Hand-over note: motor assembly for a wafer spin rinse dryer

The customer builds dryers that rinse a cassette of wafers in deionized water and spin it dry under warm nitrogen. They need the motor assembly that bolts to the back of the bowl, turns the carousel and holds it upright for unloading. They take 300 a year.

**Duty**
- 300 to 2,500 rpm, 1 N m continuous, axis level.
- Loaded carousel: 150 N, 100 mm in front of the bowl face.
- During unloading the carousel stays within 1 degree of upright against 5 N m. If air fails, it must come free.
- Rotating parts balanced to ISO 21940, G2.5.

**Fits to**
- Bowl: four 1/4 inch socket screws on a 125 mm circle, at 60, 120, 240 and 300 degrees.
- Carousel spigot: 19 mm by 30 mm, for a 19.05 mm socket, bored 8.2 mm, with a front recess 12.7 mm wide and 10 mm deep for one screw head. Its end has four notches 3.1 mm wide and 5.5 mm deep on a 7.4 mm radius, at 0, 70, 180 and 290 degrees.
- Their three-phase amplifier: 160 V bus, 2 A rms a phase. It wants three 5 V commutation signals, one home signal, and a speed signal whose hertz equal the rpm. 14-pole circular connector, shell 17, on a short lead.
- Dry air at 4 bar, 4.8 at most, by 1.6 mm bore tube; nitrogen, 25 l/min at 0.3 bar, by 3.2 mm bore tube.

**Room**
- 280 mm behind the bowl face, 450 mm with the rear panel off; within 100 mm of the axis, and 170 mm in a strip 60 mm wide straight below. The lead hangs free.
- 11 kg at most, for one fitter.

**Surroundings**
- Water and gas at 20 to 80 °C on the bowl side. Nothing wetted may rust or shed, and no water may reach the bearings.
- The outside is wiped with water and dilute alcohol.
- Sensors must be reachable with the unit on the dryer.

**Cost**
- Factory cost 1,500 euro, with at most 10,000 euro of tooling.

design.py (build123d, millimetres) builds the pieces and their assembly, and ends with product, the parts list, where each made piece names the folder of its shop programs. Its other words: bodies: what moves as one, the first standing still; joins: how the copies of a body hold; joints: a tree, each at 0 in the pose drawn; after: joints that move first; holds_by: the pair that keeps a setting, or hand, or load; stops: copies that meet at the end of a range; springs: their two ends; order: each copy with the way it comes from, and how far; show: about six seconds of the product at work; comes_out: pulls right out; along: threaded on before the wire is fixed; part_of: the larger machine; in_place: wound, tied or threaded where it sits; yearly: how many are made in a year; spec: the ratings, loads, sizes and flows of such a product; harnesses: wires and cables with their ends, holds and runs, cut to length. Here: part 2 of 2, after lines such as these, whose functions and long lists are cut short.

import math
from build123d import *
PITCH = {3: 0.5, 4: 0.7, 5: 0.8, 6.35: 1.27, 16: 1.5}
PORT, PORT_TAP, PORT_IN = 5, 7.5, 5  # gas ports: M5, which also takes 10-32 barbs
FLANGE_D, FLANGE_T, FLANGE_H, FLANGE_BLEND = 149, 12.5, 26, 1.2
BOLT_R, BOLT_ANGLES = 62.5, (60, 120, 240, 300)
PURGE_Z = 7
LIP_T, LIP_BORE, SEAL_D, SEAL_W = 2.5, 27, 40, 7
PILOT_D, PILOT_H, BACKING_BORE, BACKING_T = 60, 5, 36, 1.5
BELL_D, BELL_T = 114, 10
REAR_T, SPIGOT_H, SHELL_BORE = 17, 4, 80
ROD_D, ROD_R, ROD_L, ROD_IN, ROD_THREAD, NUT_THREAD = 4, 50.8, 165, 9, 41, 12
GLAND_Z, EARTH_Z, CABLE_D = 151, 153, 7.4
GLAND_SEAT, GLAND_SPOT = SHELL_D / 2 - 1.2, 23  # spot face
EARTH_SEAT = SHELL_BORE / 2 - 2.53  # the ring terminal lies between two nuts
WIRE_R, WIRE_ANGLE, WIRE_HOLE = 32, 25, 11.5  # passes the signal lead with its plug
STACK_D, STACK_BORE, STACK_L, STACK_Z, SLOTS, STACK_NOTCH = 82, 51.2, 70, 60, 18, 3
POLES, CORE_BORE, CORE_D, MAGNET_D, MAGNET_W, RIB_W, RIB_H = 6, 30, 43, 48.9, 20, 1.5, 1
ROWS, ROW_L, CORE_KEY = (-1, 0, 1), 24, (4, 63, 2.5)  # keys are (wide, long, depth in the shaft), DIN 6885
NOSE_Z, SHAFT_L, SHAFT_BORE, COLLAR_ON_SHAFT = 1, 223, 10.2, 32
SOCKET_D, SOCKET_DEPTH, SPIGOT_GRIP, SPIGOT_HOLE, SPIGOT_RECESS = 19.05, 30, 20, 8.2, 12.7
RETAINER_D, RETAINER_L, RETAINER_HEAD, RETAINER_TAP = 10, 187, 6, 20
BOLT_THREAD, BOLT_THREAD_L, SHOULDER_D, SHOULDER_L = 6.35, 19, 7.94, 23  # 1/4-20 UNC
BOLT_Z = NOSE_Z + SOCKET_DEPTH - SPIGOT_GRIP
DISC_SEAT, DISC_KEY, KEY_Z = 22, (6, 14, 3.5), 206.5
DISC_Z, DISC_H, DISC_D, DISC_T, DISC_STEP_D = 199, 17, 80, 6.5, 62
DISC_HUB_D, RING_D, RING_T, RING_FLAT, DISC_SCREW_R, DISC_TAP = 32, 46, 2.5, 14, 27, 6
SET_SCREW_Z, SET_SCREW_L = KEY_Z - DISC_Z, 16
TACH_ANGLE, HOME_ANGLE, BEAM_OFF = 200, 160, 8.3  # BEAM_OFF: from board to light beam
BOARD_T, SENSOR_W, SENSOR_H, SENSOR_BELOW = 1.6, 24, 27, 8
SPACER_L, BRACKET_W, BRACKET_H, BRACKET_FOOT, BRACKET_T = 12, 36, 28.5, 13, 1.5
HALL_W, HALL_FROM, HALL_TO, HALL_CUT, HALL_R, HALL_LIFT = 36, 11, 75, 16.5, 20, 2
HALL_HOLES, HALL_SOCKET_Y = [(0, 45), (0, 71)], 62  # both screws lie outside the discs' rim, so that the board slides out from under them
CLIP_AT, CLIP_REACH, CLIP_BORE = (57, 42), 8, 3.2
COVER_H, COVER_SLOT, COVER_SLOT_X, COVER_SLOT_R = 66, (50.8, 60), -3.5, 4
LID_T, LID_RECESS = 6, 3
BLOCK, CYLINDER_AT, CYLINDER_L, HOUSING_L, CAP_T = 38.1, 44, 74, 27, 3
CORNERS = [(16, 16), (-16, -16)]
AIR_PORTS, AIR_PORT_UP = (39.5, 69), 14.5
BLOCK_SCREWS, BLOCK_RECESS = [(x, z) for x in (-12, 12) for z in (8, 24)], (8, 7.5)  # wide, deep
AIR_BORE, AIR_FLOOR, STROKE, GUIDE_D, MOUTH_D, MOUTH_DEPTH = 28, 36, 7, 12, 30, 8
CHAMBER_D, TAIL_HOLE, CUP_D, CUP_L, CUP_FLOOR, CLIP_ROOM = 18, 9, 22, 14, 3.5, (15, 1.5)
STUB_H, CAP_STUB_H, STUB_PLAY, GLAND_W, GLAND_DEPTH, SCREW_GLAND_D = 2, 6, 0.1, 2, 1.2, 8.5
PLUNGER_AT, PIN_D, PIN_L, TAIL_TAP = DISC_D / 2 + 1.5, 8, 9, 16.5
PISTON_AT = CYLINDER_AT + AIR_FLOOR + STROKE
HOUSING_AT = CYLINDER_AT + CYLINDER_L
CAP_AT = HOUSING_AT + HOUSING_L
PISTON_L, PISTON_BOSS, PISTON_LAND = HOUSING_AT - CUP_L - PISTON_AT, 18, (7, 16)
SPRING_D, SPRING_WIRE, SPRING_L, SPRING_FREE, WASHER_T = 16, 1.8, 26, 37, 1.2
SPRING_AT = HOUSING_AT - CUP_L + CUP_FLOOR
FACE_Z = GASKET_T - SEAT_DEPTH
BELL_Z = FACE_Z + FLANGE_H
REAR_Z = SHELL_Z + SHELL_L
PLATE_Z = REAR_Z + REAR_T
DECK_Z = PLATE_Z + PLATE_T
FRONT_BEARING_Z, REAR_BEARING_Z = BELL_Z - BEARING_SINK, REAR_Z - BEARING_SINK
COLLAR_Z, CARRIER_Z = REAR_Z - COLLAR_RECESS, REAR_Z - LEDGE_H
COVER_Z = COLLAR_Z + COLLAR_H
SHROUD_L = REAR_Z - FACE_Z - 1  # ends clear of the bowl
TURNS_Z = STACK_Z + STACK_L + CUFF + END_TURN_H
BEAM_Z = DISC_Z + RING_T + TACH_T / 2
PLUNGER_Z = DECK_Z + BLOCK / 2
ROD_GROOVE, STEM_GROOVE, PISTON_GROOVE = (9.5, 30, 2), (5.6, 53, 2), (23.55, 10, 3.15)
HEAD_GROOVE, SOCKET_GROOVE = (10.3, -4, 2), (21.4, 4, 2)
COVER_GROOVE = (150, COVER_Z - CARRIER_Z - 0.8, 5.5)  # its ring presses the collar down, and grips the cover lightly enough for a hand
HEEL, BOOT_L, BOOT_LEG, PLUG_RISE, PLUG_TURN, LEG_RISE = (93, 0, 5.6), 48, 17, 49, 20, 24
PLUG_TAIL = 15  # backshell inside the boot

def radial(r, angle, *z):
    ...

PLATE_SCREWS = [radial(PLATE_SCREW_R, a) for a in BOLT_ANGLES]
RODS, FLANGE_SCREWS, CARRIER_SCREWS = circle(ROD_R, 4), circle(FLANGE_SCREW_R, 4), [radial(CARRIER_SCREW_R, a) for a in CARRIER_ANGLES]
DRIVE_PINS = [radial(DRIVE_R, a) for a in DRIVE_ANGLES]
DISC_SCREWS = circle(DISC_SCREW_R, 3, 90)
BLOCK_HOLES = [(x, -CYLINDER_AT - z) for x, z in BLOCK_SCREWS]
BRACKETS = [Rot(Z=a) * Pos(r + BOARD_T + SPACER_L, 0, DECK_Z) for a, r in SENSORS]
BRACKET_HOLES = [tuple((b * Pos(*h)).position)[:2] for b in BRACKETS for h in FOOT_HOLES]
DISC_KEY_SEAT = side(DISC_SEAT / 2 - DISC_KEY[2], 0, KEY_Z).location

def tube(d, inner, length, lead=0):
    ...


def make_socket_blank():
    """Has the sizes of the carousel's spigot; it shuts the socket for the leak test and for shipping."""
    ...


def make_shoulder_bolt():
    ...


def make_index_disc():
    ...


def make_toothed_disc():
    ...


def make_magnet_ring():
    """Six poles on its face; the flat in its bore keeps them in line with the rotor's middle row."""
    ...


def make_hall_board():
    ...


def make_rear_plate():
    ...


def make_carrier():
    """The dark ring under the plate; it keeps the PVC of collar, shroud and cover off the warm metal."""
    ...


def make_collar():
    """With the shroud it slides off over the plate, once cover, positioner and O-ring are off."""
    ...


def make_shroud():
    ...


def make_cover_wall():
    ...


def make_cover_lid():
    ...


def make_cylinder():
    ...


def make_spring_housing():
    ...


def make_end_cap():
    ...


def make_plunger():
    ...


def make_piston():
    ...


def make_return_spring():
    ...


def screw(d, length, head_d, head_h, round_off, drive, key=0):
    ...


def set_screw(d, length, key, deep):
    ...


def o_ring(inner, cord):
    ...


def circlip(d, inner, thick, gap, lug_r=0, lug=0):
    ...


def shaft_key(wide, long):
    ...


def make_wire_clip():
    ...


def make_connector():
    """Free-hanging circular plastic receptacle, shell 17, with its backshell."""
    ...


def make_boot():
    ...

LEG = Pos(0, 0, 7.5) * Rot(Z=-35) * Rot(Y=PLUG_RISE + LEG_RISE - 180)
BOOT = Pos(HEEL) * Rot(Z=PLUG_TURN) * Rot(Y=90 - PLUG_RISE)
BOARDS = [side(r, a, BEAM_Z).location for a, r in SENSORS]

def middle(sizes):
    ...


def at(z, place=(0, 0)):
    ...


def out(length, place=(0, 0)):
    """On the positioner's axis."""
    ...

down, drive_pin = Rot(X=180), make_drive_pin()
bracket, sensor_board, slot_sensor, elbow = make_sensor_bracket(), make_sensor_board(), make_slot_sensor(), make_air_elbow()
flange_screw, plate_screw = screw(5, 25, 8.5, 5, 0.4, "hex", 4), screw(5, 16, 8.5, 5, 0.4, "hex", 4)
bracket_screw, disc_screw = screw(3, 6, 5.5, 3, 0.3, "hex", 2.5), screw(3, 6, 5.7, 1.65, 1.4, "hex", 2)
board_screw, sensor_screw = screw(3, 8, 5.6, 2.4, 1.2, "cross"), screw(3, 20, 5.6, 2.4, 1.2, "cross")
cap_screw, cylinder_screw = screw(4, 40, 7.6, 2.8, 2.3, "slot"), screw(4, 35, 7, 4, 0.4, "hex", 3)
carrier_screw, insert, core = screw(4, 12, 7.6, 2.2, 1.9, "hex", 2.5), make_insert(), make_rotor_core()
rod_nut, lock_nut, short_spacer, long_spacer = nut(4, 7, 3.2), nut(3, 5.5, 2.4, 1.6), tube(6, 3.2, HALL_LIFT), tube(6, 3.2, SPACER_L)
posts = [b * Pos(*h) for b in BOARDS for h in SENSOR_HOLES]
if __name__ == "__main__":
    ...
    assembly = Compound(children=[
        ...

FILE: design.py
        at(NOSE_Z + middle(SOCKET_GROOVE)) * o_ring(18.5, 1.5),  # Socket O-ring-1
        at(NOSE_Z) * make_socket_blank(),  # Socket blank-1
        at(BOLT_Z) * make_shoulder_bolt(),  # Shoulder bolt-1
        at(BOLT_Z + middle(HEAD_GROOVE)) * o_ring(10, 1.5),  # Bolt O-ring-1
        DISC_KEY_SEAT * shaft_key(*DISC_KEY[:2]),  # Key-1
        at(DISC_Z) * make_index_disc(),  # Index disc-1
        DISC_KEY_SEAT * at(DISC_KEY[0] + SET_SCREW_L) * set_screw(4, SET_SCREW_L, 2, 2.5),  # Disc set screw-1
        at(DISC_Z + RING_T) * make_toothed_disc(),  # Toothed disc-1
        *[at(DISC_Z + RING_T, p) * down * disc_screw for p in DISC_SCREWS],  # Disc screw
        at(DISC_Z) * make_magnet_ring(),  # Magnet ring-1
        at(DISC_Z + DISC_H) * circlip(26, 21, 1.2, 4, 12.7, 4),  # Disc circlip-1
        at(PLATE_Z) * make_rear_plate(),  # Rear plate-1
        *[at(DECK_Z, p) * plate_screw for p in PLATE_SCREWS],  # Plate screw
        at(DECK_Z + HALL_LIFT) * make_hall_board(),  # Hall board-1
        *[at(DECK_Z, p) * short_spacer for p in HALL_HOLES],  # Short spacer
        *[at(DECK_Z + HALL_LIFT + BOARD_T, p) * board_screw for p in HALL_HOLES],  # Board screw
        at(DECK_Z, CLIP_AT) * make_wire_clip(),  # Wire clip-1
        at(DECK_Z + 2, CLIP_AT) * bracket_screw,  # Clip screw-1
        *[p * bracket for p in BRACKETS],  # Sensor bracket
        *[at(DECK_Z + BRACKET_T, p) * bracket_screw for p in BRACKET_HOLES],  # Bracket screw
        *[p * sensor_board for p in BOARDS],  # Sensor board
        *[p * slot_sensor for p in BOARDS],  # Slot sensor
        *[p * down * sensor_screw for p in posts],  # Sensor screw
        *[p * at(BOARD_T) * long_spacer for p in posts],  # Long spacer
        *[p * at(BOARD_T + SPACER_L + BRACKET_T) * lock_nut for p in posts],  # Sensor nut
        at(COLLAR_Z) * make_collar(),  # Collar-1
        at(CARRIER_Z) * make_carrier(),  # Carrier-1
        *[at(PLATE_Z, p) * insert for p in CARRIER_SCREWS],  # Carrier insert
        *[at(DECK_Z, p) * carrier_screw for p in CARRIER_SCREWS],  # Carrier screw
        at(REAR_Z - SHROUD_L) * make_shroud(),  # Shroud-1
        at(CARRIER_Z + middle(COVER_GROOVE)) * o_ring(150, 5),  # Cover O-ring-1
        at(COVER_Z) * make_cover_wall(),  # Cover wall-1
        at(COVER_Z + COVER_H - LID_RECESS) * make_cover_lid(),  # Cover lid-1
        out(CYLINDER_AT) * make_cylinder(),  # Cylinder-1
        *[at(DECK_Z + BLOCK - BLOCK_RECESS[1], p) * cylinder_screw for p in BLOCK_HOLES],  # Cylinder screw
        *[out(CYLINDER_AT + z, (-BLOCK / 2, AIR_PORT_UP)) * Rot(Y=-90) * elbow for z in AIR_PORTS],  # Air elbow
        out(PLUNGER_AT) * make_plunger(),  # Plunger-1
        out(PLUNGER_AT + middle(ROD_GROOVE)) * o_ring(9.5, 1.5),  # Rod O-ring-1
        out(PLUNGER_AT + middle(STEM_GROOVE)) * o_ring(5.5, 1.5),  # Stem O-ring-1
        out(PISTON_AT) * make_piston(),  # Piston-1
        out(PISTON_AT + middle(PISTON_GROOVE)) * o_ring(23.5, 2.5),  # Piston O-ring-1
        out(HOUSING_AT - GLAND_DEPTH / 2) * o_ring(MOUTH_D, 1.5),  # Housing O-ring-1
        out(HOUSING_AT) * make_spring_housing(),  # Spring housing-1
        out(SPRING_AT) * make_return_spring(),  # Return spring-1
        out(SPRING_AT + SPRING_L) * tube(15, 5.3, WASHER_T),  # Spring seat-1
        out(SPRING_AT + SPRING_L + WASHER_T) * screw(5, 16, 9.5, 2.75, 2.3, "hex", 3),  # Tail screw-1
        out(PISTON_AT + PISTON_L) * circlip(10.2, 7.6, 0.8, 1.8, 5.5, 3),  # Tail circlip-1
        out(CAP_AT - GLAND_DEPTH / 2) * o_ring(CHAMBER_D, 1.5),  # Cap O-ring-1
        out(CAP_AT) * make_end_cap(),  # End cap-1
        *[out(CAP_AT + CAP_T, p) * Rot(Z=70) * cap_screw for p in CORNERS],  # Cap screw
        out(CAP_AT + CAP_T - GLAND_DEPTH / 2) * o_ring(5, 1.5),  # Screw O-ring-1
        out(CAP_AT + CAP_T) * Rot(Z=20) * screw(5, 8, 9.5, 3.7, 2.1, "cross"),  # Centre screw-1
        BOOT * make_boot(),  # Boot-1
        BOOT * at(BOOT_L) * make_connector(),  # Connector-1
    ])


def copies(name, count, first=1):
    return [f"{name}-{i}" for i in range(first, first + count)]


def put(what, way, travel):
    return {"put": what if isinstance(what, list) else [what], "from": way, "travel": travel}


def made(name, material, finish, **more):
    return {name: {"folder": name.lower().replace(" ", "_"), "material": material, "finish": finish, **more}}


def unit(name, material, finish, grams, **more):
    return {"bought": name, "material": material, "finish": finish, "grams": grams, **more}


def thread(d, low, high, male=True, place=(0, 0)):
    return {"male": male, "d": d, "pitch": PITCH[d], "from": [*place, low], "to": [*place, high]}


def sensor_steps(n, angle):
    outward, inward = radial(1, angle, 0), radial(-1, angle, 0)
    return [{"group": f"sensor {n}", "steps": [
                {"put": [f"Sensor board-{n}"]}, put(f"Slot sensor-{n}", inward, 10), put(copies("Sensor screw", 2, 2 * n - 1), inward, 30),
                put(copies("Long spacer", 2, 2 * n - 1), outward, 25), put(f"Sensor bracket-{n}", outward, 15),
                put(copies("Sensor nut", 2, 2 * n - 1), outward, 15)]},
            put(f"@sensor {n}", outward, 50), put(copies("Bracket screw", 2, 2 * n - 1), ABOVE, 40)]


def sensor_lead(n, signal, socket, way):
    return {"name": signal.title(), "after": "Bracket screw-4",
            "ends": {"sensor": {"board": f"Sensor board-{n}", "ref": "J1"}, "hall": {"board": "Hall board-1", "ref": socket, "keyed": "by length"}},
            "runs": [["sensor", *way, "hall"]],
            "wires": [[net, f"sensor.{pin}", f"hall.{pin}", f"AWG26 PTFE {colour}", 0.03]
                      for pin, net, colour in [(1, "+5V", "red"), (2, "GND", "black"), (3, f"OUT>{signal}", SIGNALS[signal])]]}


ABOVE, BELOW, FRONT, LEFT, RIGHT = [0, 0, 1], [0, 0, -1], [0, -1, 0], [-1, 0, 0], [1, 0, 0]
ALUMINIUM, WETTED, STAINLESS, AGED = "aluminium 6061-T6", "stainless steel 316L", "stainless steel 303", "stainless steel 17-4PH"
SIGNALS = {"HALL_A": "brown", "HALL_B": "orange", "HALL_C": "yellow", "HOME": "blue", "TACH": "white", "GND": "black", "+5V": "red"}
PLUG_BACK, BOOT_MOUTH = Plane(BOOT * at(BOOT_L - PLUG_TAIL)), Plane(BOOT * LEG * at(BOOT_LEG - 4))
WIRE_Z = TURNS_Z + 3.5
CORES, MAGNETS, PINS = copies("Rotor core", len(ROWS)), copies("Magnet", len(ROWS) * POLES), copies("Drive pin", len(DRIVE_PINS))
# Threads that go in with thread locker; gas fittings and gland with sealant
LOCKED = [("Flange screw", 4, "Front bell"), ("Tie rod", 4, "Front bell"), ("Plate screw", 4, "Rear bell"), ("Disc screw", 3, "Index disc"),
          ("Bracket screw", 4, "Rear plate"), ("Board screw", 2, "Rear plate"), ("Clip screw", 1, "Rear plate"), ("Cylinder screw", 4, "Rear plate"),
          ("Disc set screw", 1, "Index disc"), ("Tail screw", 1, "Plunger"), ("Cap screw", 2, "Cylinder"),
          ("Purge barb", 1, "Flange"), ("Vent plug", 1, "Front bell"), ("Gland", 1, "Shell"), ("Air elbow", 2, "Cylinder")]

product = {
    "name": "Spin rinse dryer motor assembly",
    "yearly": 300,
    "part_of": "wafer spin rinse dryer",
    "pieces": {
        **made("Gasket", "rubber FKM", "black rubber"),
        **made("Flange", WETTED, "stainless steel"),
        **made("Labyrinth", "PTFE", "white plastic"),
        **made("Front bell", ALUMINIUM, "aluminium", threads=[thread(ROD_D, 0, BELL_T, False, p) for p in RODS]),
        **made("Shell", "mild steel S235", "black paint"),
        **made("Rear bell", ALUMINIUM, "aluminium"),
        **made("Tie rod", "stainless steel 304", "stainless steel",
               threads=[thread(ROD_D, 0, ROD_THREAD), thread(ROD_D, ROD_L - NUT_THREAD, ROD_L)]),
        **made("Stator stack", "electrical steel M400-50A", "steel"),
        **made("Slot liner", "polyester film", "white plastic"),
        **made("Slot wedge", "polyester film", "white plastic"),
        **made("Winding", "copper winding", "copper"),
        **made("Shaft", WETTED, "stainless steel"),
        **made("Rotor core", "electrical steel M400-50A", "steel"),
        **made("End ring", STAINLESS, "stainless steel"),
        **made("Magnet", "magnet NdFeB", "nickel"),
        **made("Rotor sleeve", "stainless steel 304", "stainless steel"),
        **made("Retainer", STAINLESS, "stainless steel", threads=[thread(BOLT_THREAD, 0, RETAINER_TAP, False)]),
        **made("Shoulder bolt", AGED, "stainless steel", threads=[thread(BOLT_THREAD, SHOULDER_L, SHOULDER_L + BOLT_THREAD_L)]),
        **made("Socket blank", "acetal (POM)", "white plastic"),
        **made("Index disc", AGED, "stainless steel"),
        **made("Toothed disc", "stainless steel 304", "stainless steel"),
        **made("Magnet ring", "ceramic ferrite magnet", "dark grey"),
        **made("Rear plate", ALUMINIUM, "aluminium"),
        **made("Hall board", "FR4", "green"),
        **made("Sensor board", "FR4", "green"),
        **made("Sensor bracket", "stainless steel 304", "stainless steel"),
        **made("Carrier", "acetal (POM)", "black plastic"),
        **made("Collar", "PVC", "#454547 plastic"),
        **made("Shroud", "PVC", "clear"),
        **made("Cover wall", "PVC", "clear #4a6cc0 plastic"),
        **made("Cover lid", "PVC", "translucent #6670b0 plastic"),
        **made("Cylinder", ALUMINIUM, "black anodised"),
        **made("Spring housing", ALUMINIUM, "black anodised"),
        **made("End cap", ALUMINIUM, "black anodised"),
        **made("Plunger", AGED, "stainless steel"),
        **made("Piston", "acetal (POM)", "white plastic"),
        **made("Return spring", "stainless steel 304", "stainless steel"),
        **{f"Front bearing {ring}": {"bought": "BEARING 6205"} for ring in ("inner", "outer")},
        **{f"Rear bearing {ring}": {"bought": "BEARING 6005"} for ring in ("inner", "outer")},
        **{name: {"bought": size, "finish": "stainless steel"} for name, size in {
            "Flange screw": "ISO4762 M5x25", "Plate screw": "ISO4762 M5x16", "Bracket screw": "ISO4762 M3x6", "Clip screw": "ISO4762 M3x6",
            "Carrier screw": "ISO7380 M4x12", "Cylinder screw": "ISO4762 M4x35", "Disc screw": "ISO7380 M3x6", "Tail screw": "ISO7380 M5x16",
            "Board screw": "ISO7045 M3x8", "Earth screw": "ISO7045 M3x12", "Sensor screw": "ISO7045 M3x20", "Centre screw": "ISO7045 M5x8",
            "Rod nut": "ISO4032 M4", "Earth nut": "ISO4032 M3", "Earth lock nut": "ISO10511 M3", "Sensor nut": "ISO10511 M3",
            "Disc set screw": "ISO4026 M4x16", "Drive pin": "ISO2338 3x10"}.items()},
        "Carrier insert": {"bought": "INSERT M4x8"},
        **{f"{name} O-ring": {"bought": f"ORING {size}", "material": "rubber FKM"} for name, size in {
            "Bolt": "10x1.5", "Socket": "18.5x1.5", "Rod": "9.5x1.5", "Stem": "5.5x1.5", "Piston": "23.5x2.5",
            "Housing": "30x1.5", "Cap": "18x1.5", "Screw": "5x1.5"}.items()},
        "Cover O-ring": {"bought": "ORING 150x5", "material": "silicone", "finish": "#a8321e rubber"},  # 50 Shore A
        "Vent plug": unit("hollow set screw M5 x 6, hexagon 2.5 right through", "stainless steel 304", "stainless steel", 0.5,
                          threads=[thread(PORT, -6, 0)]),
        "Spring seat": unit("large plain washer 5.3 x 15 x 1.2, ISO 7093", "stainless steel 304", "stainless steel", 1.5),
        "Cross pin": unit("slotted spring pin ISO 8752 3 x 24, heavy duty", "spring steel", "blackened steel", 0.8),
        "Cap screw": unit("slotted round head screw M4 x 40", "stainless steel 304", "stainless steel", 4, threads=[thread(4, -40, 0)]),
        "Bore circlip": unit("internal circlip for a 52 bore, DIN 472", "spring steel", "blackened steel", 8.8, flexible=True),
        "Shaft circlip": unit("external circlip for a 25 shaft, DIN 471", "stainless spring steel 301", "stainless steel", 1.8, flexible=True),
        "Disc circlip": unit("external circlip for a 22 shaft, DIN 471", "spring steel", "blackened steel", 1.5, flexible=True),
        "Tail circlip": unit("external circlip for an 8 shaft, DIN 471", "spring steel", "blackened steel", 0.24, flexible=True),
        "Wave washer": unit("wave spring washer 46.6 x 39.2 x 0.6, free height 3.3, 90 N", "spring steel", "bright steel", 2.3, flexible=True),
        "Key": unit("round-ended key 6 x 6 x 14, DIN 6885", "steel C45", "bright steel", 3.6),
        "Core key": unit("round-ended key 4 x 4 x 63, from DIN 6880 key steel", "steel C45", "bright steel", 7.8),
        "Lip seal": unit("rotary shaft seal 25 x 40 x 7, FKM with PTFE lip", "rubber FKM", "black rubber", 12),
        "Purge barb": unit("hose barb fitting M5, 3.2 mm tube", "stainless steel 316", "stainless steel", 2, threads=[thread(PORT, -PORT_IN, 0)]),
        "Air elbow": unit("elbow barb fitting M5, 1.6 mm tube", "PA6", "#eeeadb plastic", 0.3, threads=[thread(PORT, -PORT_IN, 0)]),
        "Slot sensor": unit("slotted optical switch ITR9608-F, 5 V 20 mA", "PC", "black plastic", 0.8),
        "Thermal switch": unit("winding thermal switch 130 C, normally closed, 250 V 2 A", "PBT-GF30", "white plastic", 1.5),
        "Short spacer": unit("round spacer M3 x 2, bore 3.2, outside 6, nylon", "PA6", "white plastic", 0.05),
        "Long spacer": unit("aluminium round spacer M3 x 12, plain, outside 6", ALUMINIUM, "aluminium", 0.7),
        "Wire clip": unit("nylon P-clip 3 mm, 8 wide, M3", "PA6", "black plastic", 0.3),
        "Gland": unit("nylon dome gland M16 x 1.5, short thread, closed on a 7.4 mm cable", "PA6", "black plastic", 6.4, threads=[thread(16, -5, 0)]),
        "Connector": unit("circular plastic cable connector, shell 17, 14 crimp pins, 600 V 13 A", "PA6", "black plastic", 32),
        "Boot": unit("angled heat-shrink boot 25 to 7.4, adhesive lined", "TPE", "black rubber", 7),
    },
    "bodies": {
        "frame": ["Flange-1"],
        "rotor": ["Shaft-1", "Core key-1", *CORES, *copies("End ring", 2), *MAGNETS, "Rotor sleeve-1", "Front bearing inner-1",
                  "Rear bearing inner-1", "Shaft circlip-1", "Retainer-1", "Cross pin-1", *PINS, "Socket O-ring-1", "Socket blank-1",
                  "Shoulder bolt-1", "Bolt O-ring-1", "Key-1", "Index disc-1", "Disc set screw-1", "Toothed disc-1", *copies("Disc screw", 3),
                  "Magnet ring-1", "Disc circlip-1"],
        "plunger": ["Plunger-1", "Piston-1", "Rod O-ring-1", "Stem O-ring-1", "Piston O-ring-1", "Spring seat-1", "Tail screw-1", "Tail circlip-1"],
        "cover": ["Cover wall-1", "Cover lid-1"],
    },
    "joins": [
        ["Gasket-1", "Flange-1", "glue"], ["Labyrinth-1", "Flange-1", "press"], ["Lip seal-1", "Flange-1", "press"],
        ["Stator stack-1", "Shell-1", "glue"],
        ["Thermal switch-1", "Winding-1", "glue"],  # laced to the end turns and varnished with them
        *[[c, "Stator stack-1", "glue"] for c in copies("Slot liner", SLOTS)],  # varnish
        *[["Winding-1", c, "glue"] for c in copies("Slot liner", SLOTS) + copies("Slot wedge", SLOTS)],
        *[[c, "Shaft-1", "press"] for c in ["Front bearing inner-1", "Rear bearing inner-1", "Cross pin-1", *PINS]],
        ["Front bearing outer-1", "Front bell-1", "glue"],  # retaining compound
        *[[c, "Shaft-1", "glue"] for c in CORES + copies("End ring", 2)],
        *[[c, CORES[i // POLES], "glue"] for i, c in enumerate(MAGNETS)],
        *[["Rotor sleeve-1", c, "glue"] for c in copies("End ring", 2) + MAGNETS],
        ["Magnet ring-1", "Toothed disc-1", "glue"],
        *[[f"Slot sensor-{n}", f"Sensor board-{n}", "solder"] for n in (1, 2)],
        ["Shroud-1", "Collar-1", "glue"], ["Cover lid-1", "Cover wall-1", "glue"], ["Boot-1", "Connector-1", "glue"],
        *[[c, "Carrier-1", "press"] for c in copies("Carrier insert", 3)],
        *[[c, f"{tapped_piece}-1", "glue"] for name, count, tapped_piece in LOCKED for c in copies(name, count)],
        *[[f"Rod nut-{n}", f"Tie rod-{n}", "glue"] for n in range(1, 5)],  # thread locker
        *[[f"Carrier screw-{n}", f"Carrier insert-{n}", "glue"] for n in range(1, 4)],
    ],
    "joints": [
        {"name": "spin", "type": "hinge", "on": "frame", "moves": "rotor", "at": [0, 0, FRONT_BEARING_Z], "axis": [0, 0, 1]},
        # Gets air once the drive has stopped on the home gap; the lead-ins pull the rotor in from 4 degrees off. Air at the inner
        # port and the spring withdraw it. A nudge at low torque proves either state: the home beam stays open only if it is locked.
        {"name": "lock", "type": "slide", "on": "frame", "moves": "plunger", "at": [0, -PISTON_AT, PLUNGER_Z], "axis": [0, 1, 0], "range": [0, STROKE]},
        {"name": "cover", "type": "slide", "on": "frame", "moves": "cover", "at": [0, 0, COVER_Z], "axis": [0, 0, 1], "range": [0, COVER_H],
         "comes_out": True, "holds_by": ["Cover O-ring-1", "Cover wall-1"]},
    ],
    "stops": [{"joint": "lock", "at": 0, "between": ["Piston-1", "Spring housing-1"]},
              {"joint": "lock", "at": STROKE, "between": ["Piston-1", "Cylinder-1"]},
              {"joint": "cover", "at": 0, "between": ["Cover wall-1", "Collar-1"]}],
    "springs": [{"copy": "Return spring-1", "from": ["frame", [0, -SPRING_AT, PLUNGER_Z]], "to": ["plunger", [0, -SPRING_AT - SPRING_L, PLUNGER_Z]]}],
    "harnesses": [
        {"name": "Motor", "after": "@plug",
         "ends": {
             "plug": {"on": "Connector-1", "drawn": "Connector-1", "by": "M23 14", "at": PLUG_BACK.origin, "out": -PLUG_BACK.z_dir,
                      "fitted_in_place": True},
             "phases": {"on": "Winding-1", "by": "solder", "at": [0, WIRE_R, TURNS_Z], "out": [0.9, 0, 0.44], "row": [0, 1, 0], "pitch": 2.8},
             "switch": {"on": "Thermal switch-1", "by": "lead", "at": [7.5, -WIRE_R, WIRE_Z], "out": RIGHT, "row": [0, 1, 0], "pitch": 2.5},
             "earth": {"on": "Earth screw-1", "by": "ring M3", "at": [-EARTH_SEAT, 0, EARTH_Z], "out": FRONT, "row": RIGHT},
             "hall": {"board": "Hall board-1", "ref": "J1", "after": "Clip screw-1", "fitted_in_place": True}},
         "holds": {
             "boot": {"by": "Boot-1", "at": BOOT_MOUTH.origin, "along": BOOT_MOUTH.z_dir},
             "gland": {"by": "Gland-1", "at": [GLAND_SEAT + 10, 0, GLAND_Z], "along": RIGHT},
             "lace": {"by": "glue", "on": "Shell-1", "at": [0, 1.5 - SHELL_BORE / 2, EARTH_Z], "along": RIGHT},
             # Laced to the end turns, clear of the shaft
             **{name: {"by": "glue", "on": "Winding-1", "at": radial(WIRE_R + 1, a, TURNS_Z + up), "along": radial(1, a + 90, 0)}
                for name, a, up in [("phase lace", 50, 2.6), ("switch lace", -42, 1.8)]},
             "clip": {"by": "Wire clip-1", "at": [CLIP_AT[0] - CLIP_REACH, CLIP_AT[1], DECK_Z + CLIP_BORE / 2 + 1], "along": [0, 1, 0],
                      "after": "Clip screw-1"}},
         "runs": [
             ["plug", 42, "boot"],
             {"via": ["boot", 159, [70, 8, 30], [66, 8, 49], [67, 5, 74], [72, 2, 104], [75, 0, 138], "gland"], "cover": "sleeve"},
             ["gland", 45, "phase lace", 23, "phases"],
             ["gland", 40, "switch lace", 22, "switch"],
             ["gland", 75, radial(WIRE_R + 1, -45, EARTH_Z), "lace", 50, radial(WIRE_R + 4, -135, EARTH_Z), "earth"],
             {"via": ["gland", 100, radial(WIRE_R, WIRE_ANGLE, REAR_Z - 8), radial(WIRE_R, WIRE_ANGLE, PLATE_Z - 3),
                      radial(WIRE_R + 11, WIRE_ANGLE, DECK_Z), "clip"], "cover": "sleeve"},
             ["clip", 46, [40, 64, DECK_Z + 4], "hall"]],
         "wires": [
             *[[net, f"plug.{n}", f"phases.{n}", f"AWG18 silicone {colour}", 2] for n, net, colour in zip((1, 2, 3), "UVW", ("red", "white", "black"))],
             ["PE", "plug.4", "earth.1", "AWG18 silicone green-yellow"],
             *[[f"THERMAL_{n}", f"plug.{4 + n}", f"switch.{n}", "AWG22 silicone grey", 0.1] for n in (1, 2)],
             *[[net, f"plug.{6 + n}", f"hall.{n}", f"AWG26 PTFE {colour}", 0.1] for n, (net, colour) in enumerate(SIGNALS.items(), 1)]]},
        sensor_lead(1, "TACH", "J3", [92, radial(52, HOME_ANGLE, BEAM_Z), [-43, 60, BEAM_Z - 3]]),
        sensor_lead(2, "HOME", "J2", [54, [-40, 60, BEAM_Z - 2], [-32, 64, BEAM_Z - 3]]),
    ],
    "order": [
        {"put": ["Front bell-1"]},
        put(["Front bearing outer-1", "Front bearing inner-1"], ABOVE, 30), put("Bore circlip-1", ABOVE, 15), put("Vent plug-1", FRONT, 15),
        {"group": "rotor", "steps": [
            {"put": ["Shaft-1"]}, put(PINS, BELOW, 40), put("Retainer-1", ABOVE, 200), put("Cross pin-1", RIGHT, 30),
            put("End ring-1", ABOVE, 180), put("Core key-1", RIGHT, 10),
            *[put(what, ABOVE, 180) for i, c in enumerate(CORES) for what in (c, copies("Magnet", POLES, 1 + i * POLES))],
            put("End ring-2", ABOVE, 110), put("Rotor sleeve-1", ABOVE, 180), put(["Rear bearing inner-1", "Rear bearing outer-1"], ABOVE, 70)]},
        put("@rotor", ABOVE, 60), put("Shaft circlip-1", BELOW, 30),
        {"group": "stator", "steps": [
            {"put": ["Stator stack-1"]}, put(copies("Slot liner", SLOTS), ABOVE, 80),
            put(copies("Slot wedge", SLOTS), ABOVE, 80), {"put": ["Winding-1"], "in_place": "wound"},  # drawn in together
            put("Thermal switch-1", ABOVE, 10), put("Shell-1", ABOVE, 120),
            put("Gland-1", RIGHT, 15), put("Earth screw-1", LEFT, 20), put("Earth nut-1", RIGHT, 10), put("Earth lock nut-1", RIGHT, 10)]},
        put("@stator", ABOVE, 200),
        # The boot is shrunk on after the contacts are in
        {"group": "plug", "steps": [{"put": ["Connector-1"]}, put("Boot-1", list(-Plane(BOOT).z_dir), 20)]}, put("@plug", RIGHT, 30),
        put(copies("Tie rod", 4), ABOVE, 20), put("Wave washer-1", ABOVE, 50),
        put("Rear bell-1", ABOVE, 70), put(copies("Rod nut", 4), ABOVE, 15),
        {"group": "flange", "steps": [{"put": ["Flange-1"]}, put("Labyrinth-1", ABOVE, 30), put("Lip seal-1", ABOVE, 20), put("Purge barb-1", FRONT, 15)]},
        put("@flange", BELOW, 35), put(copies("Flange screw", 4), BELOW, 40), put("Gasket-1", BELOW, 10),
        {"group": "deck", "steps": [
            {"put": ["Carrier-1"]}, put(copies("Carrier insert", 3), ABOVE, 10), put("Rear plate-1", ABOVE, 10),
            put(copies("Carrier screw", 3), ABOVE, 15)]},
        put("@deck", ABOVE, 70), put(copies("Plate screw", 4), ABOVE, 20),
        put(copies("Short spacer", 2), ABOVE, 10), put("Hall board-1", ABOVE, 35), put(copies("Board screw", 2), ABOVE, 15),
        put("Wire clip-1", ABOVE, 10), put("Clip screw-1", ABOVE, 10),
        {"group": "discs", "steps": [
            {"put": ["Index disc-1"]}, put("Toothed disc-1", BELOW, 10), put(copies("Disc screw", 3), BELOW, 10), put("Magnet ring-1", BELOW, 10)]},
        put("Key-1", RIGHT, 10), put("@discs", ABOVE, 40), put("Disc circlip-1", ABOVE, 15), put("Disc set screw-1", RIGHT, 30),
        # The bare shell is trimmed until Hall edges and back voltage agree; then the rod nuts are locked through the plate
        {"group": "shroud", "steps": [{"put": ["Collar-1"]}, put("Shroud-1", BELOW, 15)]},
        put("@shroud", ABOVE, 235), put("Cover O-ring-1", ABOVE, 55),
        *sensor_steps(1, TACH_ANGLE), *sensor_steps(2, HOME_ANGLE),
        {"group": "positioner", "steps": [
            {"put": ["Cylinder-1"]}, put(copies("Air elbow", 2), LEFT, 10),
            {"group": "plunger", "steps": [  # its O-rings go on with PFPE grease
                {"put": ["Plunger-1"]}, put("Rod O-ring-1", [0, 1, 0], 40), put("Stem O-ring-1", FRONT, 50), put("Piston-1", FRONT, 60),
                put("Tail circlip-1", FRONT, 40), put("Piston O-ring-1", FRONT, 50),
                {"group": "housing", "steps": [{"put": ["Spring housing-1"]}, put("Housing O-ring-1", [0, 1, 0], 20)]}, put("@housing", FRONT, 40),
                put("Return spring-1", FRONT, 45), put("Spring seat-1", FRONT, 15), put("Tail screw-1", FRONT, 30)]},
            put("@plunger", FRONT, 85), put("Cap O-ring-1", FRONT, 10), put("End cap-1", FRONT, 10),
            put(copies("Cap screw", 2), FRONT, 45), put("Screw O-ring-1", FRONT, 10), put("Centre screw-1", FRONT, 12)]},
        put("@positioner", ABOVE, 45), put(copies("Cylinder screw", 4), ABOVE, 45),  # tightened with the plunger in the notch
        put("Socket O-ring-1", BELOW, 10), put("Socket blank-1", BELOW, 35),
        {"group": "bolt", "steps": [{"put": ["Shoulder bolt-1"]}, put("Bolt O-ring-1", BELOW, 10)]}, put("@bolt", BELOW, 60),
        {"group": "cover", "steps": [{"put": ["Cover wall-1"]}, put("Cover lid-1", ABOVE, 10)]}, put("@cover", ABOVE, 60),
    ],
    "show": [{"move": {"spin": 360}, "seconds": 1.5}, {"move": {"spin": 1800}, "seconds": 2.5},
             {"move": {"lock": STROKE}, "seconds": 1}, {"move": {"lock": 0}, "seconds": 1}],
    "spec": {
        "volts": 160, "watts": 350, "rpm": 2800, "bar": 4.8, "range_c": [20, 80],  # range_c: of water and gas at the flange
        "wetted": ["Flange-1", "Gasket-1", "Labyrinth-1", "Lip seal-1", "Purge barb-1", "Shaft-1", "Shoulder bolt-1", "Bolt O-ring-1",
                   "Socket O-ring-1", "Socket blank-1"],
        "meets": ["deionized water", "N2"],
        "mates": [["Flange-1", f"PCD {2 * BOLT_R:g}", [0, 0, FACE_Z], BELOW], ["Shaft-1", f"carousel socket {SOCKET_D}", [0, 0, NOSE_Z], BELOW],
                  ["Retainer-1", "1/4-20"], ["Purge barb-1", "hose barb 3.2"], *[[c, "hose barb 1.6"] for c in copies("Air elbow", 2)],
                  ["Connector-1", "circular plastic connector, shell 17"]],
        "work": [{"drive": "lock", "by": "fluid", "out": "lock", "travel": STROKE, "newtons": 100, "rated": 245},
                 {"drive": "spin", "by": "motor", "out": "spin", "travel": 360, "newtons": 900, "rated": 1200}],
        "loads": [{"joint": "spin", "newton_metres": 1.2}, {"in": "Cylinder-1", "bar": 4.8},
                  {"on": "Shaft-1", "newtons": 150, "way": RIGHT, "at": [0, 0, -100]}],  # the overhung carousel
        "flows": [{"of": "nitrogen", "bar": 0.3, "in": [0, -FLANGE_D / 2 - 13, FACE_Z + PURGE_Z], "out": [0, LIP_BORE / 2 - 0.5, NOSE_Z + 0.5]},
                  {"of": "water", "bar": 0, "in": [0, -BACKING_BORE / 2 + 1, BELL_Z - PILOT_H + 1], "out": [0, 1 - BELL_D / 2, BELL_Z + BELL_T / 2]},  # weep
                  *[{"of": "air", "bar": 4, "in": [-BLOCK / 2 - 4.3, -CYLINDER_AT - z - 7, PLUNGER_Z + AIR_PORT_UP],
                     "out": [0, -CYLINDER_AT - z, PLUNGER_Z + AIR_BORE / 2 - 1.5], "bore": 1.2} for z in AIR_PORTS]],
    },
}
